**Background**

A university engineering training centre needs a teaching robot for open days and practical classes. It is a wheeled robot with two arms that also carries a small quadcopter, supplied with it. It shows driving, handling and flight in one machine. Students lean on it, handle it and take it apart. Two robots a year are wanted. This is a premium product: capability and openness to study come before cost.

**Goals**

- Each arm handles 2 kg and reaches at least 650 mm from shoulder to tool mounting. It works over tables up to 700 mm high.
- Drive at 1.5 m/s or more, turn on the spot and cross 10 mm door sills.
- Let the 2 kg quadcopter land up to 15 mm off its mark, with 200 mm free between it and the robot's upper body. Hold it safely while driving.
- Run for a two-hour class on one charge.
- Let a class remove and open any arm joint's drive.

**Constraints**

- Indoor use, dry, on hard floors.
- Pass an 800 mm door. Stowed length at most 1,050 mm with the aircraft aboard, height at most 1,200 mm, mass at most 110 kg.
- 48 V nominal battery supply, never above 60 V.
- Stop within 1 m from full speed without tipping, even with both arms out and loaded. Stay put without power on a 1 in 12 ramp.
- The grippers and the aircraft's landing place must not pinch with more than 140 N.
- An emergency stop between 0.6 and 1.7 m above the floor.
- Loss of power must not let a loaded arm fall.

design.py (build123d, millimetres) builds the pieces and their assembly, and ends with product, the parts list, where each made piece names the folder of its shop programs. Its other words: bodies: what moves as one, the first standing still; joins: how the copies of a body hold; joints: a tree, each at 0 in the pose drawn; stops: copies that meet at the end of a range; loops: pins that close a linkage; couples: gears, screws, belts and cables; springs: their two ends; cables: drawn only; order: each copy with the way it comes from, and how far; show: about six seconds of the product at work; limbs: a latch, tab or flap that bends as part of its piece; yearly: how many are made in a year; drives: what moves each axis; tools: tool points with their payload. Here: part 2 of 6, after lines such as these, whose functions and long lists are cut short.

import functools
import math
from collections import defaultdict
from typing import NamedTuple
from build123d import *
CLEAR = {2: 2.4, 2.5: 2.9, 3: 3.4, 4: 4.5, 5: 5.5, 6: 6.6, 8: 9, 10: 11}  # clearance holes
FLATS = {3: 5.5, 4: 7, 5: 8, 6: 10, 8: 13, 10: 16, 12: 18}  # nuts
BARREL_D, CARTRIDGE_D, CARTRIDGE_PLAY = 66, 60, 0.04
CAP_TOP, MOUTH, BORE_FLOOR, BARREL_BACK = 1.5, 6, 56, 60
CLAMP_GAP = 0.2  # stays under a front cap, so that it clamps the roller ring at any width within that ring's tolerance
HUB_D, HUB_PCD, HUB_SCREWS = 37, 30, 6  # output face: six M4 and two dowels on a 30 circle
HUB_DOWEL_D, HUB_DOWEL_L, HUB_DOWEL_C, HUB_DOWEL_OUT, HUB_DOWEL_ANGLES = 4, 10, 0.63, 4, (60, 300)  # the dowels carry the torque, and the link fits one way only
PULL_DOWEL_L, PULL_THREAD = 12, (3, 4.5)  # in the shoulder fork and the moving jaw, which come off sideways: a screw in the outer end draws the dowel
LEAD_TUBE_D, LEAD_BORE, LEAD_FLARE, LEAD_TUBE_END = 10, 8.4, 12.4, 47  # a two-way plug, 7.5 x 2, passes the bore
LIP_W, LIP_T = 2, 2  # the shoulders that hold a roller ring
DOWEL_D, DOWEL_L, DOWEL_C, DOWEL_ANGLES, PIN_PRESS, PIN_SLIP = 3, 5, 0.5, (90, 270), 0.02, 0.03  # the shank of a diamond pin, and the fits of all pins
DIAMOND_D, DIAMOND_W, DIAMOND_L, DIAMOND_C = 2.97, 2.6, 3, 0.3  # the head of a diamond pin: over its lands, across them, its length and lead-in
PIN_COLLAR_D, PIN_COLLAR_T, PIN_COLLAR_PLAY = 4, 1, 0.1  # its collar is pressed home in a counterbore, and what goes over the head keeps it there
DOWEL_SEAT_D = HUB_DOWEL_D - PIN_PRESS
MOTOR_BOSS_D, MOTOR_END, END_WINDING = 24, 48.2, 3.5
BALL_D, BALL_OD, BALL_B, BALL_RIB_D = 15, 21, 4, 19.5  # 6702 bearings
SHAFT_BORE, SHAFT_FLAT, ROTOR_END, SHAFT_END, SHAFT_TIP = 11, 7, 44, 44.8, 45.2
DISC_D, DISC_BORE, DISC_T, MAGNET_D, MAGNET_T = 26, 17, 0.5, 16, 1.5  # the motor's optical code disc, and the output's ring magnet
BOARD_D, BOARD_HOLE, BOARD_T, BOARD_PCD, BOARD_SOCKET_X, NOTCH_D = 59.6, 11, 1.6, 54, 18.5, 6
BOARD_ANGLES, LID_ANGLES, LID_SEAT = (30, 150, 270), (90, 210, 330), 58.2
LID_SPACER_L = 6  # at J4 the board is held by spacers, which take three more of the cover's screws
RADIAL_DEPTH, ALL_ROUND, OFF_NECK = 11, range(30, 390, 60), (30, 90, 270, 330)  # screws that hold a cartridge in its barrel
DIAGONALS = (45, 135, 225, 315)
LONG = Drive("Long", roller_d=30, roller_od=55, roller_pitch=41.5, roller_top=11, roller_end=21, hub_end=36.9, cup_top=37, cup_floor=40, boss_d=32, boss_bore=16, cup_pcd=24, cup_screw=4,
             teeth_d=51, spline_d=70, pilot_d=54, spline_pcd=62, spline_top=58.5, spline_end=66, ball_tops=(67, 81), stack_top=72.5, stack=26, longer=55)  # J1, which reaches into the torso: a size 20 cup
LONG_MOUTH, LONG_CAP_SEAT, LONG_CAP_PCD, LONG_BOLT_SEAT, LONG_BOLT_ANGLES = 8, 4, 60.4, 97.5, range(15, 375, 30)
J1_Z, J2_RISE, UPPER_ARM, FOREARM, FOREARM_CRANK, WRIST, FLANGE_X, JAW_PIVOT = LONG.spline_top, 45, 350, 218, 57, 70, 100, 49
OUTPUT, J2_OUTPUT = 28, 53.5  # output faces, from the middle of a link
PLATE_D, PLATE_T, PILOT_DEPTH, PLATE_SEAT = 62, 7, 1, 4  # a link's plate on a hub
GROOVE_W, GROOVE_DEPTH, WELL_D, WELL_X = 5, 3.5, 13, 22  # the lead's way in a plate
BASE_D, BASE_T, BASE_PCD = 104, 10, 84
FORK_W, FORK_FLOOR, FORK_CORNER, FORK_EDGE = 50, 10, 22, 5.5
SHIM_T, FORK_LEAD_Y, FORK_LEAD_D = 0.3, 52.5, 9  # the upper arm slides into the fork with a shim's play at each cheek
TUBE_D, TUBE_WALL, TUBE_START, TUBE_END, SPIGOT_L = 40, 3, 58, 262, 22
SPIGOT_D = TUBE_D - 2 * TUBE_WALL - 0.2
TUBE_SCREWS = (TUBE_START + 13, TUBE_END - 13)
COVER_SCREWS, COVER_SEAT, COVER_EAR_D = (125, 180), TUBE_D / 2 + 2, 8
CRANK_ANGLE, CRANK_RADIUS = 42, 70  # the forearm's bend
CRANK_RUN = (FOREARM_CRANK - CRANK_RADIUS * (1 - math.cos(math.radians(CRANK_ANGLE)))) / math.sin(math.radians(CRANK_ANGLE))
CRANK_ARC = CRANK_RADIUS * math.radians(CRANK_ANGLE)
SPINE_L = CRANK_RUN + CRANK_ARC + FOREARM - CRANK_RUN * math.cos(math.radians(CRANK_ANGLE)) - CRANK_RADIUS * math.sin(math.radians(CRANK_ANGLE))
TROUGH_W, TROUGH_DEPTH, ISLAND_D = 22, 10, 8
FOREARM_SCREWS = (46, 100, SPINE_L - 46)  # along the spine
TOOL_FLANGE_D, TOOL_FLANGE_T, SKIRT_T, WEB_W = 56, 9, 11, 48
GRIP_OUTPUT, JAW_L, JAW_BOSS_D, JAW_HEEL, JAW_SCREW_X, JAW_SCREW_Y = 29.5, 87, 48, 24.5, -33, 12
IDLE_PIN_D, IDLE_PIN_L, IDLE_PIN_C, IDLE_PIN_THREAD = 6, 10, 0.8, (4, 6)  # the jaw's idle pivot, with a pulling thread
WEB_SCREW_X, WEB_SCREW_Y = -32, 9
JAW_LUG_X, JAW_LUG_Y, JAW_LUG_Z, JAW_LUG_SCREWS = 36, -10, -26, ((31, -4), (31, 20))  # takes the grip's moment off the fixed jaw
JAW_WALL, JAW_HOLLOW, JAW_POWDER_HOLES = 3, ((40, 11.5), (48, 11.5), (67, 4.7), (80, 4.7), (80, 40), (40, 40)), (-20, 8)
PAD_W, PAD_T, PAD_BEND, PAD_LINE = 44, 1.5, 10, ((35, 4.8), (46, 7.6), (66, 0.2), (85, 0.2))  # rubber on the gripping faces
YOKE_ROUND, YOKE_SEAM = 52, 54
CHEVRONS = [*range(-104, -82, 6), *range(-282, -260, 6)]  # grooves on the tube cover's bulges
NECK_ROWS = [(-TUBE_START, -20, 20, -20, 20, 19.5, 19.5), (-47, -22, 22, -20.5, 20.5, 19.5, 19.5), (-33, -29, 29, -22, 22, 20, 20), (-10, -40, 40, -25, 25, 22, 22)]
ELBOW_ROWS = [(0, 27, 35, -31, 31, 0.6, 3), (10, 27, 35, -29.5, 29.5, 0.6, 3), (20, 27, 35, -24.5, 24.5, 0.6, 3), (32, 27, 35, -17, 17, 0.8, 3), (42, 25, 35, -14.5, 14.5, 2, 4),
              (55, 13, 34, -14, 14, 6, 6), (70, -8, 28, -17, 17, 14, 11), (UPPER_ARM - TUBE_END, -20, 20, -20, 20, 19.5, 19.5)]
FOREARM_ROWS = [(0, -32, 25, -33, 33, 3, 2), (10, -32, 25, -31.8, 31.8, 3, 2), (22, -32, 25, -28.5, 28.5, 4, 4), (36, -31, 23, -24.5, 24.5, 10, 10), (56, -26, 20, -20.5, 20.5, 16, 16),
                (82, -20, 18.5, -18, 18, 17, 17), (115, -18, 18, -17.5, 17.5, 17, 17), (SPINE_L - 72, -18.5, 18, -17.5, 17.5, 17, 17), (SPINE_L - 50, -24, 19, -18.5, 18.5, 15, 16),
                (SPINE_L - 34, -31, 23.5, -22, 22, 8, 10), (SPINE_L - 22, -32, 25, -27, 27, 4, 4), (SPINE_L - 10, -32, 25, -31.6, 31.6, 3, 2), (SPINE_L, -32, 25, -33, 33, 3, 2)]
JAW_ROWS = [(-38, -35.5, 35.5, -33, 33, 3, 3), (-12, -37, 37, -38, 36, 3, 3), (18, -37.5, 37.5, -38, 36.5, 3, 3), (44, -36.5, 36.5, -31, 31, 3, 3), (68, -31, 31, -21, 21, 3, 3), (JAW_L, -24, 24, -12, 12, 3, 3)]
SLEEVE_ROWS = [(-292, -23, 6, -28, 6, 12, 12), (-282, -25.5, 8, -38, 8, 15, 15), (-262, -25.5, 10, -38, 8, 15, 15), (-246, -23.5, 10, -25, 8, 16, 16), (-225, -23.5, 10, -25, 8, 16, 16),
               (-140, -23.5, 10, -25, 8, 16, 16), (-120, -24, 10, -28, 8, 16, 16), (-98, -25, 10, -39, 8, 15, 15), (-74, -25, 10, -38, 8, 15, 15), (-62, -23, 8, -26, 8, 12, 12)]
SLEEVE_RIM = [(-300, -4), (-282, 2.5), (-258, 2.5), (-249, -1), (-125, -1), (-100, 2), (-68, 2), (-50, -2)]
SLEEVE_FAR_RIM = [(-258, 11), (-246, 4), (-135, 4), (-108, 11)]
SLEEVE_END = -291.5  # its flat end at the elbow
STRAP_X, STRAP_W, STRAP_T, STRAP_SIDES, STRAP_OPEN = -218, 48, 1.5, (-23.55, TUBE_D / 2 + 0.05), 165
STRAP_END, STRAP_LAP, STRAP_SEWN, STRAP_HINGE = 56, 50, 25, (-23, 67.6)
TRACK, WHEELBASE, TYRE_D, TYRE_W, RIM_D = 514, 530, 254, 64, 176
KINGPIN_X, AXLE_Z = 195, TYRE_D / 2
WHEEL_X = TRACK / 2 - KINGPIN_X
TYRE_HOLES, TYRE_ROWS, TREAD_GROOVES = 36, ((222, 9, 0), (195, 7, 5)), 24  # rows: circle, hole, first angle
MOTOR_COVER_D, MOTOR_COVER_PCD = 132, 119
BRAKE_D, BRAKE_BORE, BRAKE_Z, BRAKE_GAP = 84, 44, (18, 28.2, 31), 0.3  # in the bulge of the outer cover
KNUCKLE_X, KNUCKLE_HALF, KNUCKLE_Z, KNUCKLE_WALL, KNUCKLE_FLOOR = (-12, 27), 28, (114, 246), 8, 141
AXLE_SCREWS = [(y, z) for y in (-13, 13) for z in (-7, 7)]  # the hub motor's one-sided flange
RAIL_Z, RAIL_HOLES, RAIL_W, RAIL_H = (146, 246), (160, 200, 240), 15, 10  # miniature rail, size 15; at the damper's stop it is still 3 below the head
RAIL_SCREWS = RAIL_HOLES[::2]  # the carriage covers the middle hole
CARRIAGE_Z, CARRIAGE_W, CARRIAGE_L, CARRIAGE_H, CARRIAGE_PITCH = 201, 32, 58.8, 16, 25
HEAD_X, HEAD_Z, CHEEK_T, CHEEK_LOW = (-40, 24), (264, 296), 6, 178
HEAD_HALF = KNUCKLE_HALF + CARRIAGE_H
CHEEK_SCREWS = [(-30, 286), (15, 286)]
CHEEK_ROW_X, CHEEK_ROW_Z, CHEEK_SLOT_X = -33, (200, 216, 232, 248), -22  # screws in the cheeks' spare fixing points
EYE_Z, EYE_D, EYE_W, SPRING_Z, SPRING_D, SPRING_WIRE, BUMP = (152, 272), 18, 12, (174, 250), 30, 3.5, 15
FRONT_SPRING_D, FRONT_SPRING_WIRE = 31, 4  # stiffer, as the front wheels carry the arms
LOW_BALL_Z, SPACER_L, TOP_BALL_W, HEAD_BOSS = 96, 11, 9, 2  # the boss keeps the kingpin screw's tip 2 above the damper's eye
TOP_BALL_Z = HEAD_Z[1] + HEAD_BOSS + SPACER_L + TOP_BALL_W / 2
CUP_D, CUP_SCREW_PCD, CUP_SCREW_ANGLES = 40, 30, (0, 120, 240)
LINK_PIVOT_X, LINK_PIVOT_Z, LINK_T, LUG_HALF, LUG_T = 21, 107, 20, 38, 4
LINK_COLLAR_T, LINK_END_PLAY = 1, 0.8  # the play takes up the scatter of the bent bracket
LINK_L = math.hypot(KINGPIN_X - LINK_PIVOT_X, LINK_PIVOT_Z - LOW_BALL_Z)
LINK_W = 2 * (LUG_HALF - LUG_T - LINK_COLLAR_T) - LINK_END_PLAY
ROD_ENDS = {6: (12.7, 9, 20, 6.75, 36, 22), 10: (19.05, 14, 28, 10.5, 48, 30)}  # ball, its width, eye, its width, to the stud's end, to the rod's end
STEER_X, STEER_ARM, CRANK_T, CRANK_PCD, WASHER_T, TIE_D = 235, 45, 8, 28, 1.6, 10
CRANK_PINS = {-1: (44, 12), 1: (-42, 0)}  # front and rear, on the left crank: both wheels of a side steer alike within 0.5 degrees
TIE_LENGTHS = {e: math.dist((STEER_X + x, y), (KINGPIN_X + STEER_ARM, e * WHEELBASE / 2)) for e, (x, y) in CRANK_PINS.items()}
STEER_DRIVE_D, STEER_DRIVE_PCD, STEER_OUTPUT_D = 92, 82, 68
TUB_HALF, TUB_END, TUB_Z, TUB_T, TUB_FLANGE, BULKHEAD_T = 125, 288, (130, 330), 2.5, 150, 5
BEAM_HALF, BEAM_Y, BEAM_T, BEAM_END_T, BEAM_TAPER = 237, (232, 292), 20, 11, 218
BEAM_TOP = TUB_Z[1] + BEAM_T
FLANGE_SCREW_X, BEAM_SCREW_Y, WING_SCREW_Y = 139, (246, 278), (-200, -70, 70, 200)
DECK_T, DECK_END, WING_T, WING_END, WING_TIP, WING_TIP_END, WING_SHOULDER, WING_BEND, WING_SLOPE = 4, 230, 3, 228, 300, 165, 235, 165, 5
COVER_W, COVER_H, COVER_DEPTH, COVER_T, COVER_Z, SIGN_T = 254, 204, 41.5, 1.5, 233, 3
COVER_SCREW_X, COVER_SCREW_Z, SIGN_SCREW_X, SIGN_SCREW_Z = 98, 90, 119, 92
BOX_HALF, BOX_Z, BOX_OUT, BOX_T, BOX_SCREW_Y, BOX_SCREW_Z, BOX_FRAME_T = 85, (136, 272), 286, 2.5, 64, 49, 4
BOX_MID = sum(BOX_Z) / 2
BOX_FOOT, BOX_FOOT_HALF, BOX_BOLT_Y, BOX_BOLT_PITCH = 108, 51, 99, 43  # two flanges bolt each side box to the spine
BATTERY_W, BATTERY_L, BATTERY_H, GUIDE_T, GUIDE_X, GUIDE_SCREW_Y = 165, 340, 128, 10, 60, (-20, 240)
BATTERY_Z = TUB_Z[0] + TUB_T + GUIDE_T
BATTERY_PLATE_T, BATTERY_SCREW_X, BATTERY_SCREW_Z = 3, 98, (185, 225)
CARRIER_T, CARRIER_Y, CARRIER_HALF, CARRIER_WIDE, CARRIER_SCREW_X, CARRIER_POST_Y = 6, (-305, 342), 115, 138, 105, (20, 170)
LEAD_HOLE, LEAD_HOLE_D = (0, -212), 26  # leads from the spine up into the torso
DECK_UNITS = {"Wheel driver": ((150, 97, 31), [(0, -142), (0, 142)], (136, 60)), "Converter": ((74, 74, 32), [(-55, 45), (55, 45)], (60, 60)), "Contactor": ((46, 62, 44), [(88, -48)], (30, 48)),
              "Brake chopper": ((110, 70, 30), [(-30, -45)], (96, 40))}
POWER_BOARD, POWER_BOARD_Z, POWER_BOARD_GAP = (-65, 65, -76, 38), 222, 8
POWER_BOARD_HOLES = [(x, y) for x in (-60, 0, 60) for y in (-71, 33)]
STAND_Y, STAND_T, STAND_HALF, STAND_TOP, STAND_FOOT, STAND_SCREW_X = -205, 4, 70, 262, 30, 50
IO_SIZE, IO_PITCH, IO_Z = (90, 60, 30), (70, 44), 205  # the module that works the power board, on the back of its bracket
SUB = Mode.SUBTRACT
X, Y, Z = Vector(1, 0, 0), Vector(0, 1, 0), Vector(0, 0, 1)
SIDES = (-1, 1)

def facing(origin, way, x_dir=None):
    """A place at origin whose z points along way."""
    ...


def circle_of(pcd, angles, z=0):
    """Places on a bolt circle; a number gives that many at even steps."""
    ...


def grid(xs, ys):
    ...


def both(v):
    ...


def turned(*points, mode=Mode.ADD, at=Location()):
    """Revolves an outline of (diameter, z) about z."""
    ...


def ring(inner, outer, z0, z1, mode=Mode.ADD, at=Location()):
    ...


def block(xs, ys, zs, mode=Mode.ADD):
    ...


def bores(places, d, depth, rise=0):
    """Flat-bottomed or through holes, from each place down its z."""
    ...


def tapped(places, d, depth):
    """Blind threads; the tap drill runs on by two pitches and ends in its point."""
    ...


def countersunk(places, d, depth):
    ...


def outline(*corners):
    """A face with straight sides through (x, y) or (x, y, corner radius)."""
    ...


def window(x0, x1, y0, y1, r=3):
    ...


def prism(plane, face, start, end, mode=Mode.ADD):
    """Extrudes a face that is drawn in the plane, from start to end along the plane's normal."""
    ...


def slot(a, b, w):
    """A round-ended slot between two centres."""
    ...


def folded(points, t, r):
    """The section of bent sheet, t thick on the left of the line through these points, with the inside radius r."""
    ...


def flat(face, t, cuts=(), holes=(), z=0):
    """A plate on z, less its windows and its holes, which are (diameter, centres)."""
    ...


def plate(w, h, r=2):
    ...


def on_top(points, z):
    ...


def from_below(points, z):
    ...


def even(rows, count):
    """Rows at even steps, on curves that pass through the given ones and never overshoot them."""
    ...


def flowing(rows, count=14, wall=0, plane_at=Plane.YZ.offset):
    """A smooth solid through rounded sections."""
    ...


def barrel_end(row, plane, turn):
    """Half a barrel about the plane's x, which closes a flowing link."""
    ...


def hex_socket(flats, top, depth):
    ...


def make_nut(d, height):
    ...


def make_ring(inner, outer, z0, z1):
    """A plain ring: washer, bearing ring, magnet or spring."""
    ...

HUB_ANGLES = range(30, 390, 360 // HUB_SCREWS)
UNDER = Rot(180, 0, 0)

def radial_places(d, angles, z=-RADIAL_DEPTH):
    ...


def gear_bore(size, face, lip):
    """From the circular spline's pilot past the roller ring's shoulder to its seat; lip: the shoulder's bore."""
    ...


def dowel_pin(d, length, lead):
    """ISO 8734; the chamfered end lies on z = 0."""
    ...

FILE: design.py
def make_diamond_pin():
    """Pilots centre the cups and the small circular spline, so their pins bear only the way they turn: their heads are relieved along x, which points away from the drive's axis."""
    half, neck = DIAMOND_W / 2, DOWEL_L + PIN_COLLAR_T
    apex, top = half * math.tan(math.radians(60)), neck + DIAMOND_L
    with BuildPart() as pin:
        turned((0, neck), (DIAMOND_D, neck), (DIAMOND_D, top - DIAMOND_C), (DIAMOND_D - 2 * DIAMOND_C, top), (0, top))
        prism(Plane.XY, outline((half, 0), (0, apex), (-half, 0), (0, -apex)), neck, top, Mode.INTERSECT)
        turned((0, 0), (DOWEL_D - 2 * DOWEL_C * math.tan(math.radians(15)), 0), (DOWEL_D, DOWEL_C), (DOWEL_D, DOWEL_L), (PIN_COLLAR_D, DOWEL_L), (PIN_COLLAR_D, neck), (0, neck))
    return pin.part


def make_hub_dowel():
    return dowel_pin(HUB_DOWEL_D, HUB_DOWEL_L, HUB_DOWEL_C)


def pulling_pin(d, length, lead, thread):
    """ISO 8735; its thread is in the upper end."""
    with BuildPart() as pin:
        add(dowel_pin(d, length, lead))
        bores([Pos(0, 0, length)], *thread)
    return pin.part


def make_pulling_dowel():
    return pulling_pin(HUB_DOWEL_D, PULL_DOWEL_L, HUB_DOWEL_C, PULL_THREAD)


def make_ball_bearing_outer_ring():
    return make_ring(BALL_D + 2.5, BALL_OD, -BALL_B, 0)


def make_ball_bearing_inner_ring():
    return make_ring(BALL_D, BALL_D + 2.4, -BALL_B, 0)


def make_code_disc():
    """Read by light, so that no second magnet lies near the output's sensor."""
    return make_ring(DISC_BORE, DISC_D, -SHAFT_END - DISC_T, -SHAFT_END)


def make_output_magnet_ring():
    return make_ring(LEAD_TUBE_D + 0.05, MAGNET_D, -LEAD_TUBE_END, MAGNET_T - LEAD_TUBE_END)


# ================================================================ arm links
def cartridge_bore(at, floor=BORE_FLOOR, angles=OFF_NECK):
    """Seat of a cartridge whose output face lies at this place: 60 H7 with a lead-in, and a radial screw at each angle."""
    turned((0, 0), (CARTRIDGE_D + 0.8, 0), (CARTRIDGE_D + 0.8, -MOUTH), (CARTRIDGE_D, -MOUTH - 0.4), (CARTRIDGE_D, -floor), (0, -floor), mode=SUB, at=at)
    countersunk([at * p for p in radial_places(BARREL_D, angles)], 3, 4)


def hub_screws(at, depth=PLATE_T):
    """Counterbored holes of a plate that lies on the hub at this place."""
    places = [at * p for p in circle_of(HUB_PCD, HUB_ANGLES, PLATE_SEAT)]
    bores(places, CLEAR[4], PLATE_SEAT + PILOT_DEPTH)
    bores(places, 8, 0, rise=depth)


def hub_dowels(at, depth=HUB_DOWEL_OUT + 0.5, d=DOWEL_SEAT_D):
    """Holes for the hub's two dowels, from the plate's inner side"""
    bores([at * p for p in circle_of(HUB_PCD, HUB_DOWEL_ANGLES)], d, 0, rise=depth)


def hub_seat(at, reach=0):
    """The hub's screws, dowels and pilot recess, and a groove that takes the lead out along x"""
    hub_screws(at)
    hub_dowels(at)
    bores([at], HUB_D + 0.05, PILOT_DEPTH + 0.5)
    if reach:
        prism(Plane(at), slot((0, 0), (WELL_X, 0), GROOVE_W + 0.5), -2, GROOVE_DEPTH, SUB)
        prism(Plane(at), slot((WELL_X, 0), (reach, 0), WELL_D), -5, GROOVE_DEPTH, SUB)


def make_arm_base():
    """It is the bearing housing of J1, whose circular spline and motor are bolted to its back."""
    face = LONG_MOUTH + CLAMP_GAP
    with BuildPart() as base:
        inside = [(d, J1_Z + z) for d, z in gear_bore(LONG, face, LONG.roller_od - 3 * LIP_W)]
        turned((BASE_D, 0), (BASE_D, BASE_T - 3), (BASE_D - 6, BASE_T), (BARREL_D, BASE_T), (BARREL_D, J1_Z - face), *inside[::-1])
        fillet(base.edges().filter_by(GeomType.CIRCLE).filter_by(lambda e: abs(e.radius - BARREL_D / 2) + abs(e.arc_center.Z - BASE_T) < 0.1), 3)
        tapped(circle_of(LONG_CAP_PCD, LONG_BOLT_ANGLES, J1_Z - face), 2.5, 7)
        tapped([p * UNDER for p in circle_of(LONG.spline_pcd, LONG_BOLT_ANGLES)], 3, 7)
        bores(circle_of(BASE_PCD, DIAGONALS, BASE_T), CLEAR[6], BASE_T)
        bores(circle_of(BASE_PCD, DIAGONALS, BASE_T), 11, 4)
    return base.part


FORK_FOOT, FORK_CHEEKS = Rot(0, 0, 90), [facing((0, s * J2_OUTPUT, J2_RISE), s * Y, -Z) for s in SIDES]


def make_shoulder_fork():
    inner, wide, top = J2_OUTPUT + SHIM_T, J2_OUTPUT + PLATE_T, J2_RISE + FORK_W / 2
    with BuildPart() as fork:
        prism(Plane.YZ, outline((-wide, -PILOT_DEPTH, FORK_CORNER), (wide, -PILOT_DEPTH, FORK_CORNER), (wide, top), (-wide, top)), -FORK_W / 2, FORK_W / 2)
        prism(Plane.XZ, slot((0, -FORK_W), (0, J2_RISE), FORK_W), -wide, wide, Mode.INTERSECT)
        fillet(fork.edges().filter_by(lambda e: abs(e.center().Y) > wide - 0.1 and e.center().Z > FORK_CORNER or abs(e.center().X) > FORK_W / 2 - 0.1 and e.center().Z < FORK_CORNER), FORK_EDGE)
        prism(Plane.YZ, outline((-inner, FORK_FLOOR, 4.5), (inner, FORK_FLOOR, 4.5), (inner, top + 1), (-inner, top + 1)), -FORK_W, FORK_W, SUB)
        chamfer(fork.edges().filter_by(GeomType.CIRCLE).filter_by(lambda e: abs(abs(e.center().Y) - inner) < 0.01 and e.center().Z > J2_RISE), 0.6)  # lead-in
        hub_seat(FORK_FOOT, J2_OUTPUT - 5)
        prism(Plane.XY, slot((0, J2_OUTPUT - 10), (0, J2_OUTPUT - 5), WELL_D), 0, FORK_FLOOR - 2, SUB)
        bores([facing((0, FORK_LEAD_Y, 0), -Z)], FORK_LEAD_D, top)  # the lead's channel in one cheek, open at the top: the lead slides down it with its hub
        for cheek in FORK_CHEEKS:
            hub_screws(cheek)
            hub_dowels(cheek, PLATE_T)  # pressed in from outside, they centre the hubs that have slid in sideways
    return fork.part


def make_fork_shim():
    """Chosen 0.1 to 0.5 thick to the measured gap, so that the cheeks put no load on the roller rings; it slides in over the lead"""
    with BuildPart() as shim:
        places = [tuple(p.position)[:2] for p in circle_of(HUB_PCD, [*HUB_ANGLES, *HUB_DOWEL_ANGLES])]
        flat(slot(((HUB_D - FORK_W) / 2, 0), (0, 0), HUB_D), SHIM_T, [slot((0, 0), (HUB_D, 0), 7)], [(CLEAR[4], places)])
    return shim.part


def spigot(x, way):
    """Bonded into the arm tube; solid until the lead's bore is cut."""
    turned((0, 0), (SPIGOT_D, 0), (SPIGOT_D, SPIGOT_L), (0, SPIGOT_L), at=facing((x, 0, 0), way))


def make_shoulder_housing():
    half = J2_OUTPUT - MOUTH
    with BuildPart() as housing:
        Cylinder(BARREL_D / 2, 2 * half, rotation=(90, 0, 0))
        add(flowing(NECK_ROWS, 9))
        fillet(housing.edges(Select.NEW), 6.5)
        spigot(-TUBE_START, -X)
        for s in SIDES:
            cartridge_bore(facing((0, s * J2_OUTPUT, 0), s * Y, X), J2_OUTPUT)
        bores([facing((-TUBE_START - SPIGOT_L, 0, 0), -X)], 25, TUBE_START)
        bores([facing((-TUBE_SCREWS[0], s * TUBE_D / 2, 0), s * Y) for s in SIDES], 3, 12)
    return housing.part


def make_arm_tube():
    with BuildPart() as tube:
        ring(TUBE_D - 2 * TUBE_WALL, TUBE_D, TUBE_START, TUBE_END, at=facing((0, 0, 0), -X))
        bores([facing((-x, s * TUBE_D / 2, 0), s * Y) for x in TUBE_SCREWS for s in SIDES], CLEAR[3], 4)
        bores([facing((-x, -TUBE_D / 2, 0), -Y) for x in COVER_SCREWS], 3, 4)
    return tube.part


def make_tube_cover():
    with BuildPart() as cover:
        add(flowing(SLEEVE_ROWS, 28))
        split(bisect_by=Plane.YZ.offset(SLEEVE_END))
        prism(Plane.XZ, outline(*SLEEVE_RIM, (-50, 20), (-300, 20)), -TUBE_D, TUBE_D, SUB)
        prism(Plane.XY, outline(*SLEEVE_FAR_RIM), -TUBE_D, TUBE_D, SUB)
        for x in COVER_SCREWS:  # ears, on which the screws' heads bear all round
            ring(0, COVER_EAR_D, TUBE_D / 2 - 1, COVER_SEAT, at=facing((-x, 0, 0), -Y))
        prism(Plane.YZ, slot((0, 0), (30, 30), TUBE_D + 0.6), -300, -50, SUB)
        prism(Plane.YZ, window(-20.5, 40, -21, 40, 17), -300, 1 - TUBE_END, SUB)
        with BuildPart(mode=SUB):
            for x in CHEVRONS:
                prism(Plane.XZ, outline((x, -28), (x + 5, -21), (x, -14), (x + 2, -14), (x + 7, -21), (x + 2, -28)), 0, 30)
            add(flowing(SLEEVE_ROWS, 28, 0.8), mode=SUB)
        for x0, x1 in ((-280, -264), (-100, -76)):  # the bulges are hollow
            prism(Plane.XY, window(x0, x1, -14, 0, 6), -31, 0, SUB)
        seats = [facing((-x, -COVER_SEAT, 0), -Y) for x in COVER_SCREWS]
        bores(seats, CLEAR[3], 4)
        bores(seats, 6.5, 0, rise=6)
        for x in TUBE_SCREWS:  # notches round the heads of the tube's screws, open at the rim
            prism(Plane.XZ, slot((-x, 0), (-x, 6), 6.5), COVER_SEAT - 4, COVER_SEAT + 6, SUB)
    return cover.part


def make_elbow_bracket():
    end = UPPER_ARM - TUBE_END
    with BuildPart() as bracket:
        add(flowing(ELBOW_ROWS, 27))
        add(barrel_end(ELBOW_ROWS[0], Plane.YZ, -1))
        spigot(end, X)
        hub_seat(facing((0, OUTPUT, 0), Y, X), 34)
        bores([facing((end + SPIGOT_L, 0, 0), X)], 25, SPIGOT_L)
        bores([facing((end, 4, 0), X)], 10, 38)
        bores([facing((UPPER_ARM - TUBE_SCREWS[1], s * TUBE_D / 2, 0), s * Y) for s in SIDES], 3, 12)
    return bracket.part


def forearm_plane(s):
    """The cross-section's plane, s along the forearm's spine: a straight, an arc and a straight."""
    start = math.radians(CRANK_ANGLE)
    angle = start - min(max(s - CRANK_RUN, 0), CRANK_ARC) / CRANK_RADIUS
    run = min(s, CRANK_RUN)
    x = run * math.cos(start) + CRANK_RADIUS * (math.sin(start) - math.sin(angle)) + max(s - CRANK_RUN - CRANK_ARC, 0)
    z = run * math.sin(start) + CRANK_RADIUS * (math.cos(angle) - math.cos(start))
    return Plane((x, 0, z), x_dir=Y, z_dir=(math.cos(angle), 0, math.sin(angle)))


J3_SEAT, J4_SEAT = facing((0, OUTPUT, 0), Y, X), facing((FOREARM, OUTPUT, FOREARM_CRANK), Y, X)
ELBOW_CLOCK = Rot(0, 0, 180 - CRANK_ANGLE)  # the elbow's cartridge is turned so that its screws miss the neck
FOREARM_ISLANDS = [forearm_plane(s).origin for s in FOREARM_SCREWS]
FOREARM_SEAT = 14  # of the cover's screws, below the split


@functools.cache
def forearm_skin():
    with BuildPart() as skin:
        add(flowing(FOREARM_ROWS, 30, plane_at=forearm_plane))
        add(barrel_end(FOREARM_ROWS[0], forearm_plane(0), -1))
        add(barrel_end(FOREARM_ROWS[-1], forearm_plane(SPINE_L), 1))
    return skin.part


def forearm_trough(depth):
    """The lead's way from the elbow to the wrist, round the screws' islands"""
    marks = (0, CRANK_RUN, CRANK_RUN + CRANK_ARC / 2, CRANK_RUN + CRANK_ARC, SPINE_L)
    with BuildSketch() as trough:
        with BuildLine():
            sides = [[(p.X, p.Z) for p in (forearm_plane(s).from_local_coords((0, k * TROUGH_W / 2)) for s in marks)] for k in SIDES]
            for side in sides:
                Line(*side[:2])
                ThreePointArc(*side[1:4])
                Line(*side[3:])
            Line(sides[0][0], sides[1][0])
            Line(sides[0][-1], sides[1][-1])
        make_face()
        with Locations(*[(p.X, p.Z) for p in FOREARM_ISLANDS]):
            Circle(ISLAND_D / 2, mode=SUB)
    return Plane.XZ.offset(-depth) * trough.sketch_local


def make_forearm():
    with BuildPart() as arm:
        add(forearm_skin())
        block((-50, 270), (0, OUTPUT - MOUTH), (-50, 110), Mode.INTERSECT)
        extrude(forearm_trough(TROUGH_DEPTH), TROUGH_DEPTH, dir=-Y, mode=SUB)
        cartridge_bore(J3_SEAT * ELBOW_CLOCK)
        cartridge_bore(J4_SEAT)
        tapped([facing(p, -Y) for p in FOREARM_ISLANDS], 3, 8)
    return arm.part


LID_SCREWS = [seat * p * UNDER for seat in (J3_SEAT * ELBOW_CLOCK, J4_SEAT) for p in circle_of(BOARD_PCD, LID_ANGLES, -LID_SEAT)]
WRIST_LID_SCREWS = [J4_SEAT * p * UNDER for p in circle_of(BOARD_PCD, BOARD_ANGLES, -LID_SEAT)]


def make_forearm_cover():
    with BuildPart() as cover:
        add(forearm_skin())
        block((-50, 270), (-50, 0), (-50, 110), Mode.INTERSECT)
        extrude(forearm_trough(-TROUGH_DEPTH), TROUGH_DEPTH, dir=Y, mode=SUB)
        bores([J3_SEAT, J4_SEAT], CARTRIDGE_D + 0.8, BORE_FLOOR)  # clear of the motors
        for s, way in ((25, 1), (SPINE_L - 25, -1)):  # the trough dips to the boards
            a, b = forearm_plane(s).origin, forearm_plane(s + way * 9).origin
            prism(Plane.XZ, slot((a.X, a.Z), (b.X, b.Z), WELL_D), 0, 25, SUB)
        places = [facing(p - Y * FOREARM_SEAT, -Y) for p in FOREARM_ISLANDS]
        bores(places, CLEAR[3], FOREARM_SEAT)
        bores(places, 6, 0, rise=20)
        for at in circle_of(BOARD_PCD, BOARD_ANGLES):  # pads that lie on the spacers
            ring(0, 5, -BORE_FLOOR, -MOTOR_END - BOARD_T - LID_SPACER_L, at=J4_SEAT * at)
        bores(LID_SCREWS + WRIST_LID_SCREWS, CLEAR[2], 3)
        bores(LID_SCREWS + WRIST_LID_SCREWS, 4.2, 0, rise=3)
    return cover.part


def make_wrist_link():
    inner, outer, face = OUTPUT - PILOT_DEPTH, OUTPUT + PLATE_T, BARREL_D / 2 + 2
    mouth, back = OUTPUT - MOUTH, OUTPUT - BARREL_BACK
    with BuildPart() as link:
        with BuildSketch(Plane.XY.offset(-PLATE_D)) as plan:
            with Locations((WRIST, 0)):
                Circle(BARREL_D / 2)
            with BuildLine():
                lower, upper = Vector(WRIST, 0) + Vector(0, -BARREL_D / 2).rotate(Axis.Z, -24), Vector(WRIST, 0) + Vector(0, BARREL_D / 2).rotate(Axis.Z, -4)
                Polyline(lower, (face, -20.5), (face, inner), (-PLATE_D, inner), (-PLATE_D, outer), (44, outer), upper, close=True)
            make_face()
        extrude(amount=2 * PLATE_D)
        with BuildSketch(Plane.XZ) as side:
            Circle(PLATE_D / 2)
            add(outline((0, -mouth), (face - 2, -mouth), (face - 2, back), (110, back), (110, mouth), (0, mouth)))
            fillet(side.vertices().filter_by(lambda v: 15 < v.X < face and abs(abs(v.Y) - mouth) < 0.1), 6.5)
        extrude(amount=PLATE_D, both=True, mode=Mode.INTERSECT)
        hub_seat(facing((0, OUTPUT, 0), Y, X), 28)
        cartridge_bore(Pos(WRIST, 0, OUTPUT))
        bores([facing((38.5, 26, back), -Z)], WELL_D, 4 - back)  # the lead's well and its way to the board
        prism(Plane.XY, slot((38.5, 26), (54, 11), 9), back, -21, SUB)
    return link.part


def make_wrist_yoke():
    inner, outer, face, mouth = OUTPUT - PILOT_DEPTH, OUTPUT + PLATE_T, FLANGE_X - BARREL_BACK - 2, FLANGE_X - MOUTH
    r = BARREL_D / 2

    def crowned(top, corner):
        return outline((-r, -r, r - 0.3), (r, -r, r - 0.3), (r, top, corner), (-r, top, corner))

    with BuildPart() as yoke:
        rows = even([(face, outer, 10), (face + 3, outer - 0.2, 14), (YOKE_ROUND - 6, r + 0.6, r - 7), (YOKE_ROUND - 3, r + 0.1, r - 2), (YOKE_ROUND, r, r - 0.3)], 8)
        loft([Plane.YZ.offset(x) * crowned(top, corner) for x, top, corner in rows])
        prism(Plane.YZ, crowned(r, r - 0.3), YOKE_ROUND, mouth)
        with Locations(facing((YOKE_SEAM, 0, 0), X)):
            Torus(r + 6.2, 6.5, mode=SUB)  # seam
        with BuildSketch(Plane.XY.offset(inner)):
            Circle(PLATE_D / 2)
            add(outline((0, -PLATE_D / 2), (face, -23), (face, 23), (0, PLATE_D / 2)))
        extrude(amount=outer - inner)
        hub_seat(Pos(0, 0, OUTPUT), 31)
        cartridge_bore(facing((FLANGE_X, 0, 0), X, Y), angles=ALL_ROUND)
        bores([facing((FLANGE_X - BORE_FLOOR, 0, 21), X)], 16, 10)  # the lead's window
    return yoke.part


def make_tool_flange():
    outer = TOOL_FLANGE_D - 0.04
    with BuildPart() as flange:
        turned((14, 0), (HUB_D + 0.05, 0), (HUB_D + 0.05, -PILOT_DEPTH), (outer, -PILOT_DEPTH), (outer, TOOL_FLANGE_T - 0.5), (outer - 1, TOOL_FLANGE_T), (14, TOOL_FLANGE_T))
        hub_screws(Location())
        hub_dowels(Location())
        tapped(radial_places(outer, DIAGONALS, PLATE_SEAT), 3, 6)
    return flange.part


GRIP_SEAT = facing((0, -GRIP_OUTPUT, 0), -Y, X)
SKIRT = facing((-JAW_PIVOT, 0, 0), X, Y)
JAW_SCREWS = [facing((JAW_SCREW_X, y, -WEB_W / 2), -Z) for y in both(JAW_SCREW_Y)] + [facing((x, y, JAW_LUG_Z), -Z) for x, y in JAW_LUG_SCREWS]
WEB_SCREWS = on_top(grid([WEB_SCREW_X], both(WEB_SCREW_Y)), WEB_W / 2)


def make_gripper_housing():
    mouth, back, foot = MOUTH - GRIP_OUTPUT, BARREL_BACK - GRIP_OUTPUT, SKIRT_T - JAW_PIVOT
    with BuildPart() as housing:
        with BuildSketch(Plane.XZ.offset(-back)) as side:
            Circle(BARREL_D / 2)
            add(outline((foot, -WEB_W / 2), (0, -WEB_W / 2), (0, WEB_W / 2), (foot, WEB_W / 2)))
            fillet(side.vertices().filter_by(lambda v: foot + 1 < v.X < -1), 6.5)
        extrude(amount=back - mouth)
        with BuildSketch(Plane.XZ.offset(-back)) as lug:
            Circle(BARREL_D / 2)
            add(outline((0, JAW_LUG_Z), (JAW_LUG_X, JAW_LUG_Z, 1), (JAW_LUG_X, JAW_LUG_Z + 10), (BARREL_D / 2, 0), (0, 0)))
            fillet(lug.vertices().filter_by(lambda v: 1 < v.X < 25 and v.Y < 0), 6.5)
        extrude(amount=back - JAW_LUG_Y)
        ring(0, BARREL_D, -PILOT_DEPTH, SKIRT_T, at=SKIRT)
        ring(0, TOOL_FLANGE_D, -PILOT_DEPTH, TOOL_FLANGE_T, SUB, SKIRT)
        countersunk([SKIRT * p for p in radial_places(BARREL_D, DIAGONALS, PLATE_SEAT)], 3, 6)
        cartridge_bore(GRIP_SEAT)
        prism(Plane.YZ, slot((0, 0), (21, 0), 10), -JAW_PIVOT, -31.5, SUB)  # the lead's way to the board
        bores([facing((-32, 21, 0), -X)], 10, 6)
        tapped(JAW_SCREWS, 4, 9)
        tapped(WEB_SCREWS, 3, 9)
        countersunk(WEB_SCREWS, 3, 2)
        bores([facing((0, back, 0), Y)], IDLE_PIN_D - PIN_PRESS, 5)
    return housing.part


@functools.cache
def jaw_skin():
    """Both jaws, shut, with the opening between them and the pads' seats."""
    with BuildPart() as skin:
        add(flowing(JAW_ROWS, 13))
        with BuildSketch(Plane.XZ):
            with BuildLine():
                ThreePointArc((27, 0), (45, 7), (66, 0))
                ThreePointArc((66, 0), (45, -7), (27, 0))
            make_face()
        extrude(amount=50, both=True, mode=SUB)
        ring(0, BARREL_D + 1.2, 0.5 - BARREL_BACK - 1, 0, SUB, GRIP_SEAT)
        seat = [*PAD_LINE[:-1], (JAW_L + 1, PAD_LINE[-1][1])]
        for half in (Location(), UNDER):
            plane = Plane(half * Plane.XZ.location)
            prism(plane, folded(seat, PAD_T, PAD_BEND), -50, 50, SUB)
            prism(plane, outline((seat[0][0], 0), *[(x, z + PAD_T / 2) for x, z in seat], (JAW_L + 1, 0)), -50, 50, SUB)
            with BuildPart(mode=SUB):  # hollow, with two ways out for the powder
                add(flowing(JAW_ROWS, 13, JAW_WALL))
                prism(plane, outline(*JAW_HOLLOW), -50, 50, Mode.INTERSECT)
        bores([facing((45, y, z), X) for y in JAW_POWDER_HOLES for z in both(17)], 7, 25)
    return skin.part


def make_jaw_pad():
    with BuildPart() as pad:
        prism(Plane.XZ, folded(PAD_LINE, PAD_T, PAD_BEND), -PAD_W / 2, PAD_W / 2)
    return pad.part


def make_moving_jaw():
    with BuildPart() as jaw:
        add(jaw_skin())
        with BuildSketch(Plane.XZ):
            Circle(JAW_BOSS_D / 2)
            add(outline((0, 0.2), (JAW_L + 1, 0.2), (JAW_L + 1, 45), (JAW_HEEL + 10, 45), (JAW_HEEL, 35), (0, JAW_BOSS_D / 2)))
        extrude(amount=50, both=True, mode=Mode.INTERSECT)
        block((-40, JAW_HEEL), (-GRIP_OUTPUT, BARREL_BACK - GRIP_OUTPUT + 0.5), (-40, 50), SUB)
        hub_screws(GRIP_SEAT, 10)
        hub_dowels(GRIP_SEAT, 10, HUB_DOWEL_D + 0.1)  # set in low-strength retaining compound, from which a screw draws them
        bores([facing((0, 45, 0), Y)], 6.3, 16)
    return jaw.part


def make_fixed_jaw():
    with BuildPart() as jaw:
        add(jaw_skin())
        with BuildSketch(Plane.XZ):
            add(outline((-37.5, -0.2), (JAW_L + 1, -0.2), (JAW_L + 1, -45), (-20, -45), (-37.5, -31)))
            Circle(JAW_BOSS_D / 2 + 0.6, mode=SUB)
        extrude(amount=50, both=True, mode=Mode.INTERSECT)
        block((-40, 0), (-GRIP_OUTPUT, BARREL_BACK - GRIP_OUTPUT + 0.5), (-WEB_W / 2, 1), SUB)
        block((-28, -18), (-GRIP_OUTPUT, BARREL_BACK - GRIP_OUTPUT + 0.5), (-WEB_W / 2 - 2.5, 1), SUB)
        for xs, z in (((0, JAW_LUG_X + 0.5), JAW_LUG_Z), ((0, 24), JAW_LUG_Z - 2)):  # lies on the housing's lug
            block(xs, (JAW_LUG_Y - 0.5, BARREL_BACK - GRIP_OUTPUT + 0.5), (z, 1), SUB)
        bores([p * Pos(0, 0, 5) for p in JAW_SCREWS], CLEAR[4], 6)
        bores([p * Pos(0, 0, 5) for p in JAW_SCREWS], 8, 0, rise=12)
    return jaw.part


def webbing(left, right, turn, ends, radii):
    """A U round the folded arm: its inside lies at left, right and turn, and its legs end at the two heights."""
    out = math.copysign(STRAP_T, turn - ends[0])
    with BuildPart() as strap:
        prism(Plane.YZ, outline((left, ends[0]), (left, turn, radii[0]), (right, turn, radii[1]), (right, ends[1]), (right + STRAP_T, ends[1]), (right + STRAP_T, turn + out, radii[1] + STRAP_T),
                                (left - STRAP_T, turn + out, radii[0] + STRAP_T), (left - STRAP_T, ends[0])), STRAP_X - STRAP_W / 2, STRAP_X + STRAP_W / 2)
    return strap.part


def make_arm_strap():
    """Loop tape round the upper arm, with its loops outward."""
    return webbing(*STRAP_SIDES, -25.05, (STRAP_END, STRAP_END), (16, 22))

def make_strap_tongue():
    """Hook tape, sewn to one leg of the strap; it shuts over the folded forearm and laps the other leg."""
    left, right = STRAP_SIDES
    return webbing(left - STRAP_T, right + STRAP_T, FOREARM_CRANK + 20.6, (STRAP_END - STRAP_SEWN, STRAP_END - STRAP_LAP), (20.5, 18.5))


def make_lead_bush():
    return make_ring(10, 14.5, 0, TOOL_FLANGE_T)  # squeezed into the tool flange


def make_damper_pin():
    return make_ring(0, 8, 0, 55)


def make_jaw_pivot():
    return pulling_pin(IDLE_PIN_D, IDLE_PIN_L, IDLE_PIN_C, IDLE_PIN_THREAD)


# ================================================================ wheels; z points outward from the tyre's middle
def make_tyre():
    r, seat, half = TYRE_D / 2, RIM_D / 2, TYRE_W / 2
    with BuildPart() as tyre:
        with BuildSketch(Plane.XZ):
            with BuildLine():
                Polyline((seat, 25), (seat, -25))
                for s in SIDES:
                    ThreePointArc((seat, s * 25), (103, s * half), (118, s * 24))
                ThreePointArc((118, 24), (r, 0), (118, -24))
            make_face()
        revolve(axis=Axis.Z)
        for pcd, d, first in TYRE_ROWS:  # honeycomb
            with PolarLocations(pcd / 2, TYRE_HOLES, first):
                Cylinder(d / 2, TYRE_W + 2, mode=SUB)
        with Locations(*[Rot(0, 0, (k + 0.25 * s) * 360 / TREAD_GROOVES) * Pos(r - 1.5, 0, s * 12) * Rot(0, -s * 20, 0) * Rot(s * 42, 0, 0) for k in range(TREAD_GROOVES) for s in SIDES]):
            Box(5, 2.2, 25, mode=SUB)  # tread
    return tyre.part


def make_hub_motor_rim():
    with BuildPart() as rim:
        turned((112, -18), (MOTOR_COVER_D, -18), (MOTOR_COVER_D, -21), (152, -19), (162, -25), (RIM_D, -25), (RIM_D, 25), (162, 25), (152, 19), (MOTOR_COVER_D, 21), (MOTOR_COVER_D, 18), (112, 18))
        with PolarLocations(MOTOR_COVER_PCD / 2, 6, 15):
            Cylinder(3, 52)  # the covers' screws
    return rim.part


def make_hub_motor_outer_cover():
    with BuildPart() as cover:
        turned((MOTOR_COVER_D, 18), (MOTOR_COVER_D, 24), (110, 24), (108, 35), (100, 39), (62, 39), (56, 35), (48, 35), (44, 45), (22, 45), (20, 48), (0, 48), (0, 32), (20, 32), (20, 20), (36, 20), (40, 31), (100, 31), (104, 18))
        bores(circle_of(MOTOR_COVER_PCD, range(15, 375, 60), 25), 6, 8)
        bores(circle_of(33, 6, 46), 4, 3)
    return cover.part


def make_hub_motor_inner_cover():
    with BuildPart() as cover:
        turned((MOTOR_COVER_D, -18), (MOTOR_COVER_D, -24), (110, -24), (104, -27), (20, -27), (20, -16), (36, -16), (40, -23), (100, -23), (104, -18))
        bores(circle_of(MOTOR_COVER_PCD, range(15, 375, 60), -17), 6, 8)
    return cover.part


def make_hub_motor_stator():
    face = KNUCKLE_X[1] - WHEEL_X
    with BuildPart() as stator:
        turned((0, face - 3), (11.95, face - 3), (11.95, face), (46, face), (46, -27.5), (19.9, -27.5), (19.9, -15.5), (26, -15.5), (26, -3), (70, -3), (70, -15), (110.5, -15), (110.5, 15), (70, 15), (70, 3), (26, 3), (26, 19.5),
               (19.9, 19.5), (19.9, 31), (0, 31))
        bores(from_below(AXLE_SCREWS, face), 6, 7)
    return stator.part


def make_hub_brake():
    """Coil, springs and armature, on the stator."""
    low, lining, _ = BRAKE_Z
    with BuildPart() as brake:
        turned((70, 15), (BRAKE_D, 15), (BRAKE_D, lining - BRAKE_GAP), (BRAKE_BORE, lining - BRAKE_GAP), (BRAKE_BORE, low), (70, low))
    return brake.part


def make_hub_brake_disc():
    return make_ring(BRAKE_BORE, BRAKE_D, *BRAKE_Z[1:])


# ================================================================ struts, links and steering; z = 0 is the floor
CARRIAGE_SCREWS = grid(both(CARRIAGE_PITCH / 2), [CARRIAGE_Z + v for v in both(CARRIAGE_PITCH / 2)])
CHEEK_FITTINGS = grid([CHEEK_ROW_X], CHEEK_ROW_Z) + grid([CARRIAGE_PITCH / 2], CHEEK_ROW_Z[2:])


def across(points, y):
    """Places on a face at y, from (x, z)."""
    return [facing((x, y, z), Y * math.copysign(1, y)) for x, z in points]


def sideways(points, x):
    """Places on a face at x, from (y, z)."""
    return [facing((x, y, z), X * math.copysign(1, x)) for y, z in points]


def make_knuckle():
    inner, (back, face), (low, top) = KNUCKLE_HALF - KNUCKLE_WALL, KNUCKLE_X, KNUCKLE_Z
    with BuildPart() as knuckle:
        prism(Plane.YZ, window(-KNUCKLE_HALF, KNUCKLE_HALF, low, top, 4), back, face)
        prism(Plane.YZ, window(-inner, inner, KNUCKLE_FLOOR, top + 20, 6.5), back - 1, face - 10, SUB)
        bores(sideways([(y, AXLE_Z + z) for y, z in AXLE_SCREWS], back), CLEAR[6], face - back)
        bores(sideways([(0, AXLE_Z)], face), 12, 4)
        tapped(from_below([(0, 0)], low), 10, 17)
        for s in SIDES:
            bores(across([(0, EYE_Z[0])], s * KNUCKLE_HALF), 8 - PIN_PRESS, KNUCKLE_WALL)  # reamed for the damper's pin, which the rails shut in
            bores(across([(0, z) for z in RAIL_SCREWS], s * KNUCKLE_HALF), 3, KNUCKLE_WALL)
    return knuckle.part


def make_strut_rail():
    with BuildPart() as rail:
        w, y = RAIL_W / 2, KNUCKLE_HALF
        prism(Plane.XY, outline((-w, y), (w, y), (w, y + 5), (w - 1.2, y + 6.5), (w, y + 8), (w, y + RAIL_H), (-w, y + RAIL_H), (-w, y + 8), (1.2 - w, y + 6.5), (-w, y + 5)), *RAIL_Z)
        holes = across([(0, z) for z in RAIL_HOLES], y + RAIL_H)
        bores(holes, 3.5, RAIL_H)
        bores(holes, 6, 4.5)
    return rail.part


def make_strut_carriage():
    with BuildPart() as carriage:
        w, half, y = RAIL_W / 2 + 0.03, CARRIAGE_W / 2, KNUCKLE_HALF
        prism(Plane.XY, outline((-half, y + 4), (-w, y + 4), (-w, y + 5), (1.2 - w, y + 6.5), (-w, y + 8), (-w, y + RAIL_H + 0.3), (w, y + RAIL_H + 0.3), (w, y + 8), (w - 1.2, y + 6.5), (w, y + 5), (w, y + 4), (half, y + 4),
                                (half, HEAD_HALF), (-half, HEAD_HALF)), CARRIAGE_Z - CARRIAGE_L / 2, CARRIAGE_Z + CARRIAGE_L / 2)
        bores(across(CARRIAGE_SCREWS, HEAD_HALF), 3, 4.6)
    return carriage.part


def make_strut_head():
    (back, face), (low, top) = HEAD_X, HEAD_Z
    with BuildPart() as head:
        prism(Plane.XY, outline((back, -HEAD_HALF, 3), (face, -HEAD_HALF), (STEER_ARM + 10, -12, 8), (STEER_ARM + 10, 12, 8), (face, HEAD_HALF), (back, HEAD_HALF, 3)), low, top)
        block((face, 70), both(50), (low, top - 16), SUB)  # the steering arm passes over the tyre
        prism(Plane.XY, window(-15, 15, -EYE_W / 2 - 0.2, EYE_W / 2 + 0.2, 4.5), low, EYE_Z[1] + 10, SUB)
        for s in SIDES:
            prism(Plane.XY, window(-32, -9, *sorted((s * 12, s * 28)), 4.5), low, top - 5, SUB)  # lightening
            tapped(across(CHEEK_SCREWS, s * HEAD_HALF), 5, 11)
        bores(across([(0, EYE_Z[1])], HEAD_HALF), 8.2, 2 * HEAD_HALF)
        ring(0, 18, top, top + HEAD_BOSS)
        bores([Pos(0, 0, top)], 10, 15, HEAD_BOSS)
        bores([Pos(STEER_ARM, 0, top)], 6, 16)
    return head.part


def make_strut_cheek():
    (back, face), top = HEAD_X, HEAD_Z[1]
    with BuildPart() as cheek:
        flat(outline((back + 8, CHEEK_LOW, 6), (face - 2, CHEEK_LOW, 4), (face - 2, top, 2), (back + 2, top, 2), (back + 2, CHEEK_LOW + 20, 10)), CHEEK_T, [slot((CHEEK_SLOT_X, 200), (CHEEK_SLOT_X, 250), 8)],
             [(CLEAR[3], CARRIAGE_SCREWS), (3, CHEEK_FITTINGS), (CLEAR[5], CHEEK_SCREWS), (8.4, [(0, EYE_Z[1])])])
    return cheek.part


def damper_eye(z, bore):
    ring(bore, EYE_D, -EYE_W / 2, EYE_W / 2, at=facing((0, 0, z), Y))


def make_damper_body():
    eye, seat = EYE_Z[0], SPRING_Z[0]
    with BuildPart() as body:
        damper_eye(eye, 8 - PIN_PRESS)
        ring(8 - PIN_PRESS, 12, -19.8, 19.8, at=facing((0, 0, eye), Y))
        turned((0, eye + 6), (11, eye + 6), (11, eye + 11), (20, eye + 14), (20, seat - 6), (32, seat - 6), (32, seat), (22, seat), (22, 222), (8.1, 222), (8.1, 202 + BUMP), (16, 202 + BUMP), (16, 196 - BUMP), (0, 196 - BUMP))
    return body.part


def make_damper_rod():
    eye, seat = EYE_Z[1], SPRING_Z[1]
    with BuildPart() as rod:
        damper_eye(eye, 8.1)
        turned((0, 196), (15.9, 196), (15.9, 202), (8, 202), (8, seat - 4), (22, seat - 4), (22, seat), (32, seat), (32, seat + 5), (11, seat + 8), (11, eye - 6), (0, eye - 6))
    return rod.part


def make_damper_spring():
    return make_ring(SPRING_D - 2 * SPRING_WIRE, SPRING_D, 0, SPRING_Z[1] - SPRING_Z[0])


def make_front_damper_spring():
    return make_ring(FRONT_SPRING_D - 2 * FRONT_SPRING_WIRE, FRONT_SPRING_D, 0, SPRING_Z[1] - SPRING_Z[0])


def make_ball_spacer():
    with BuildPart() as spacer:
        turned((10.2, 0), (13, 0), (16, 4), (16, SPACER_L), (10.2, SPACER_L))
    return spacer.part


def make_strut_cup():
    low, top = TOP_BALL_Z - TOP_BALL_W / 2, TUB_Z[1]
    with BuildPart() as cup:
        turned((19.6, low), (28, low), (CUP_D, low + 7), (CUP_D, top - 0.5), (CUP_D - 1, top), (17.5, top), (17.5, TOP_BALL_Z + 3), (19.02, TOP_BALL_Z + 3), (19.02, low + 0.3))
        tapped(circle_of(CUP_SCREW_PCD, CUP_SCREW_ANGLES, top), 5, 11)
    return cup.part


def ball_piece(d, ball, width):
    with BuildPart() as part:
        Sphere(ball / 2)
        Cylinder(ball, width, mode=Mode.INTERSECT)
        Cylinder(d / 2, width, mode=SUB)
    return part.part


def make_top_bearing_ball():
    return ball_piece(10, 16, TOP_BALL_W)


def make_top_bearing_race():
    with BuildPart() as race:
        Cylinder(9.5, 6)
        Sphere(8.03, mode=SUB)
    return race.part


def rod_end_body(d):
    """The eye lies round z; the stud points along -x."""
    ball, _, eye, width, length, _ = ROD_ENDS[d]
    with BuildPart() as body:
        Cylinder(eye / 2, width)
        ring(0, d, 0, length, at=facing((0, 0, 0), -X))
        Sphere(ball / 2 + 0.03, mode=SUB)
    return body.part


def make_link_end():
    return rod_end_body(10)


def make_link_end_ball():
    return ball_piece(10, *ROD_ENDS[10][:2])


def make_tie_end():
    return rod_end_body(6)


def make_tie_end_ball():
    return ball_piece(6, *ROD_ENDS[6][:2])


def make_lower_link():
    end, half = LINK_L - ROD_ENDS[10][5], LINK_W / 2
    with BuildPart() as link:
        flat(outline((-LINK_T / 2, -half), (22, -half, 20), (end - 22, -11, 20), (end, -11), (end, 11), (end - 22, 11, 20), (22, half, 20), (-LINK_T / 2, half)), LINK_T,
             [outline((18, -23, 7), (108, -7, 6.5), (108, 7, 6.5), (18, 23, 7))], z=-LINK_T / 2)
        chamfer(link.edges().filter_by(Axis.Y).group_by(Axis.X)[0], 4)
        bores(across([(0, 0)], half), 12, LINK_W)
        tapped(sideways([(0, 0)], end), 10, 20)
    return link.part


def make_link_bush():
    with BuildPart() as bush:
        turned((10.05, LINK_COLLAR_T), (18, LINK_COLLAR_T), (18, 0), (12, 0), (12, -8), (10.05, -8))
    return bush.part


def make_link_pin():
    with BuildPart() as pin:  # ISO 7379
        turned((0, 7), (16, 7), (16, 0), (9.98, 0), (9.98, -2 * LUG_HALF), (8, -2 * LUG_HALF), (8, -2 * LUG_HALF - 13), (0, -2 * LUG_HALF - 13))
        hex_socket(5, 7, 4)
    return pin.part


def make_link_bracket():
    top, low = TUB_Z[0], LINK_PIVOT_Z - 13
    with BuildPart() as bracket:
        prism(Plane.YZ, folded([(LUG_HALF, low), (LUG_HALF, top), (-LUG_HALF, top), (-LUG_HALF, low)], LUG_T, LUG_T), -37, 37)
        prism(Plane.XZ, window(-37, 37, low, top + 20, 10), -50, 50, Mode.INTERSECT)
        bores(across([(x, LINK_PIVOT_Z) for x in both(LINK_PIVOT_X)], LUG_HALF), 10.2, 2 * LUG_HALF)
    return bracket.part


def tie_rod(length):
    start = ROD_ENDS[6][5]
    end = length - start
    with BuildPart() as rod:
        ring(0, TIE_D, start, end)
        tapped([Pos(0, 0, end), facing((0, 0, start), -Z)], 6, 17)
    return rod.part


def make_tie_rod():
    return tie_rod(TIE_LENGTHS[-1])


def make_rear_tie_rod():
    return tie_rod(TIE_LENGTHS[1])


def make_steering_crank():
    with BuildPart() as crank:
        (fx, fy), (rx, ry) = pins = CRANK_PINS.values()
        flat(outline((rx - 10, ry - 11, 9), (0, -24, 30), (fx + 10, fy - 11, 9), (fx + 10, fy + 11, 9), (0, 24, 30), (rx - 10, ry + 11, 9)), CRANK_T, holes=[(6, list(pins)), (12.2, [(0, 0)])], z=-CRANK_T)
        countersunk(circle_of(CRANK_PCD, DIAGONALS), 4, CRANK_T)
    return crank.part


def make_right_steering_crank():
    with BuildPart() as crank:
        add(mirror(make_steering_crank(), Plane.XZ, mode=Mode.PRIVATE))
    return crank.part


def make_steering_drive_case():
    """z = 0 is the underside of the side box's top."""
    with BuildPart() as case:
        turned((0, -62), (78, -62), (82, -58), (82, -26), (STEER_DRIVE_D, -24), (STEER_DRIVE_D, 0), (STEER_OUTPUT_D + 3, 0), (STEER_OUTPUT_D + 3, BOX_T + 2), (50.1, BOX_T + 2), (50.1, -10), (56, -10), (56, -16), (0, -16))
        bores(circle_of(STEER_DRIVE_PCD, 6), 4, 9)
    return case.part


def make_steering_drive_output():
    top = HEAD_Z[1] - CRANK_T - BOX_Z[1] + BOX_T
    with BuildPart() as output:
        turned((0, -15.9), (55.8, -15.9), (55.8, -10.1), (50, -10.1), (50, BOX_T + 2.5), (STEER_OUTPUT_D, BOX_T + 2.5), (STEER_OUTPUT_D, top - 2), (STEER_OUTPUT_D - 4, top), (12, top), (12, top + 4), (0, top + 4))
        bores(circle_of(CRANK_PCD, DIAGONALS, top), 4, 10)
    return output.part


def make_link_nut():
    return make_nut(10, 5)


def make_tie_nut():
    return make_nut(6, 3)


def locking_nut(d, body, height):
    with BuildPart() as nut:
        add(make_nut(d, body))
        ring(d, FLATS[d] - 1, body, height)
    return nut.part


def make_pivot_nut():
    return locking_nut(8, 6.8, 9.2)


def make_flange_nut():
    return locking_nut(5, 4.7, 6.2)


def make_shoulder_nut():
    return locking_nut(6, 5.2, 7)


def make_tie_washer():
    return make_ring(6.4, 12, 0, WASHER_T)


# ================================================================ chassis
COVER_SCREW_GRID = grid(both(COVER_SCREW_X), both(COVER_SCREW_Z))
SIGN_SCREWS = grid([0], both(SIGN_SCREW_Z)) + grid(both(SIGN_SCREW_X), [0])
BATTERY_SCREWS = grid(both(BATTERY_SCREW_X), BATTERY_SCREW_Z)
WING_SCREWS = grid(both(FLANGE_SCREW_X), WING_SCREW_Y)
GUIDE_SCREWS = grid(both(GUIDE_X), GUIDE_SCREW_Y)
BOX_SCREWS = grid(both(BOX_SCREW_Y), both(BOX_SCREW_Z))
BOX_BOLTS = grid(both(BOX_BOLT_Y), [BOX_MID + k * BOX_BOLT_PITCH for k in (-1, 0, 1)])
CARRIER_POSTS = grid(both(CARRIER_SCREW_X), CARRIER_POST_Y)
CARRIER_SCREWS = grid(both(45), both(WHEELBASE / 2))
BOARD_POSTS = [(x, POWER_BOARD_Z + y) for x, y in POWER_BOARD_HOLES]
STAND_SCREWS = [(x, STAND_Y + STAND_FOOT - 10) for x in both(STAND_SCREW_X)]
BEAM_FITTINGS = [(s * x, BEAM_TOP - 9) for s in SIDES for x in (143, 200)]


def unit_screws(pitch, middle=(0, 0)):
    """Two screws, across a unit's diagonal."""
    return [(middle[0] + s * pitch[0] / 2, middle[1] + s * pitch[1] / 2) for s in SIDES]


DECK_SCREWS = [p for _, middles, (w, d) in DECK_UNITS.values() for m in middles for p in unit_screws((w, -d), m)]  # the units hang upside down
IO_SCREWS = unit_screws((-IO_PITCH[0], IO_PITCH[1]), (0, IO_Z))


def make_spine_tub():
    low, top = TUB_Z
    with BuildPart() as tub:
        prism(Plane.XZ, folded([(-TUB_FLANGE, top - TUB_T), (-TUB_HALF, top - TUB_T), (-TUB_HALF, low), (TUB_HALF, low), (TUB_HALF, top - TUB_T), (TUB_FLANGE, top - TUB_T)], TUB_T, TUB_T), -TUB_END, TUB_END)
        bores(on_top(WING_SCREWS, top), CLEAR[5], TUB_T)
        bores(on_top(grid(both(FLANGE_SCREW_X), [s * y for s in SIDES for y in BEAM_SCREW_Y]), top), CLEAR[6], TUB_T)
        bores(on_top(GUIDE_SCREWS + STAND_SCREWS, low + TUB_T), CLEAR[4], TUB_T)
        bores(sideways(BOX_BOLTS, TUB_HALF), CLEAR[5], 2 * TUB_HALF)
        prism(Plane.YZ, window(-45, 45, 170, 250, 10), -TUB_HALF, TUB_HALF, SUB)  # into the side boxes
    return tub.part


def make_bulkhead():
    with BuildPart() as bulkhead:
        flat(window(-TUB_HALF, TUB_HALF, *TUB_Z, 4), BULKHEAD_T, [window(-86, 86, BATTERY_Z - 1, 318, 3)], [(5, [(x, COVER_Z + z) for x, z in COVER_SCREW_GRID] + BATTERY_SCREWS)])
    return bulkhead.part


def make_cross_beam():
    """Drawn as the rear one."""
    low, top = TUB_Z[1], BEAM_TOP
    with BuildPart() as beam:
        prism(Plane.XZ, outline((-BEAM_HALF, top), (-BEAM_HALF, top - BEAM_END_T), (-BEAM_TAPER, low), (BEAM_TAPER, low), (BEAM_HALF, top - BEAM_END_T), (BEAM_HALF, top)), -BEAM_Y[1], -BEAM_Y[0])
        for x0, x1 in ((-120, -60), (-30, 30), (60, 120)):  # lightening
            prism(Plane.XY, window(x0, x1, BEAM_Y[0] + 8, BEAM_Y[1] - 8, 9), low, top - 5, SUB)
        tapped(from_below(grid(both(FLANGE_SCREW_X), BEAM_SCREW_Y), low), 6, 13)
        bores(on_top([p for p in CARRIER_SCREWS if p[1] > 0], top), 8, BEAM_T)
        for s in SIDES:
            countersunk([Pos(s * KINGPIN_X, WHEELBASE / 2, top) * Rot(0, 0, 90 - 90 * s) * p for p in circle_of(CUP_SCREW_PCD, CUP_SCREW_ANGLES)], 5, BEAM_T)
        tapped(across(BEAM_FITTINGS, BEAM_Y[1]) + [facing((x, BEAM_Y[0], z), -Y) for x, z in BEAM_FITTINGS], 4, 7)
    return beam.part


def make_deck():
    with BuildPart() as deck:
        flat(plate(2 * TUB_FLANGE, 2 * DECK_END, 4), DECK_T, holes=[(CLEAR[5], WING_SCREWS), (CLEAR[4], DECK_SCREWS), (4, CARRIER_POSTS), (LEAD_HOLE_D, [LEAD_HOLE])])
    return deck.part
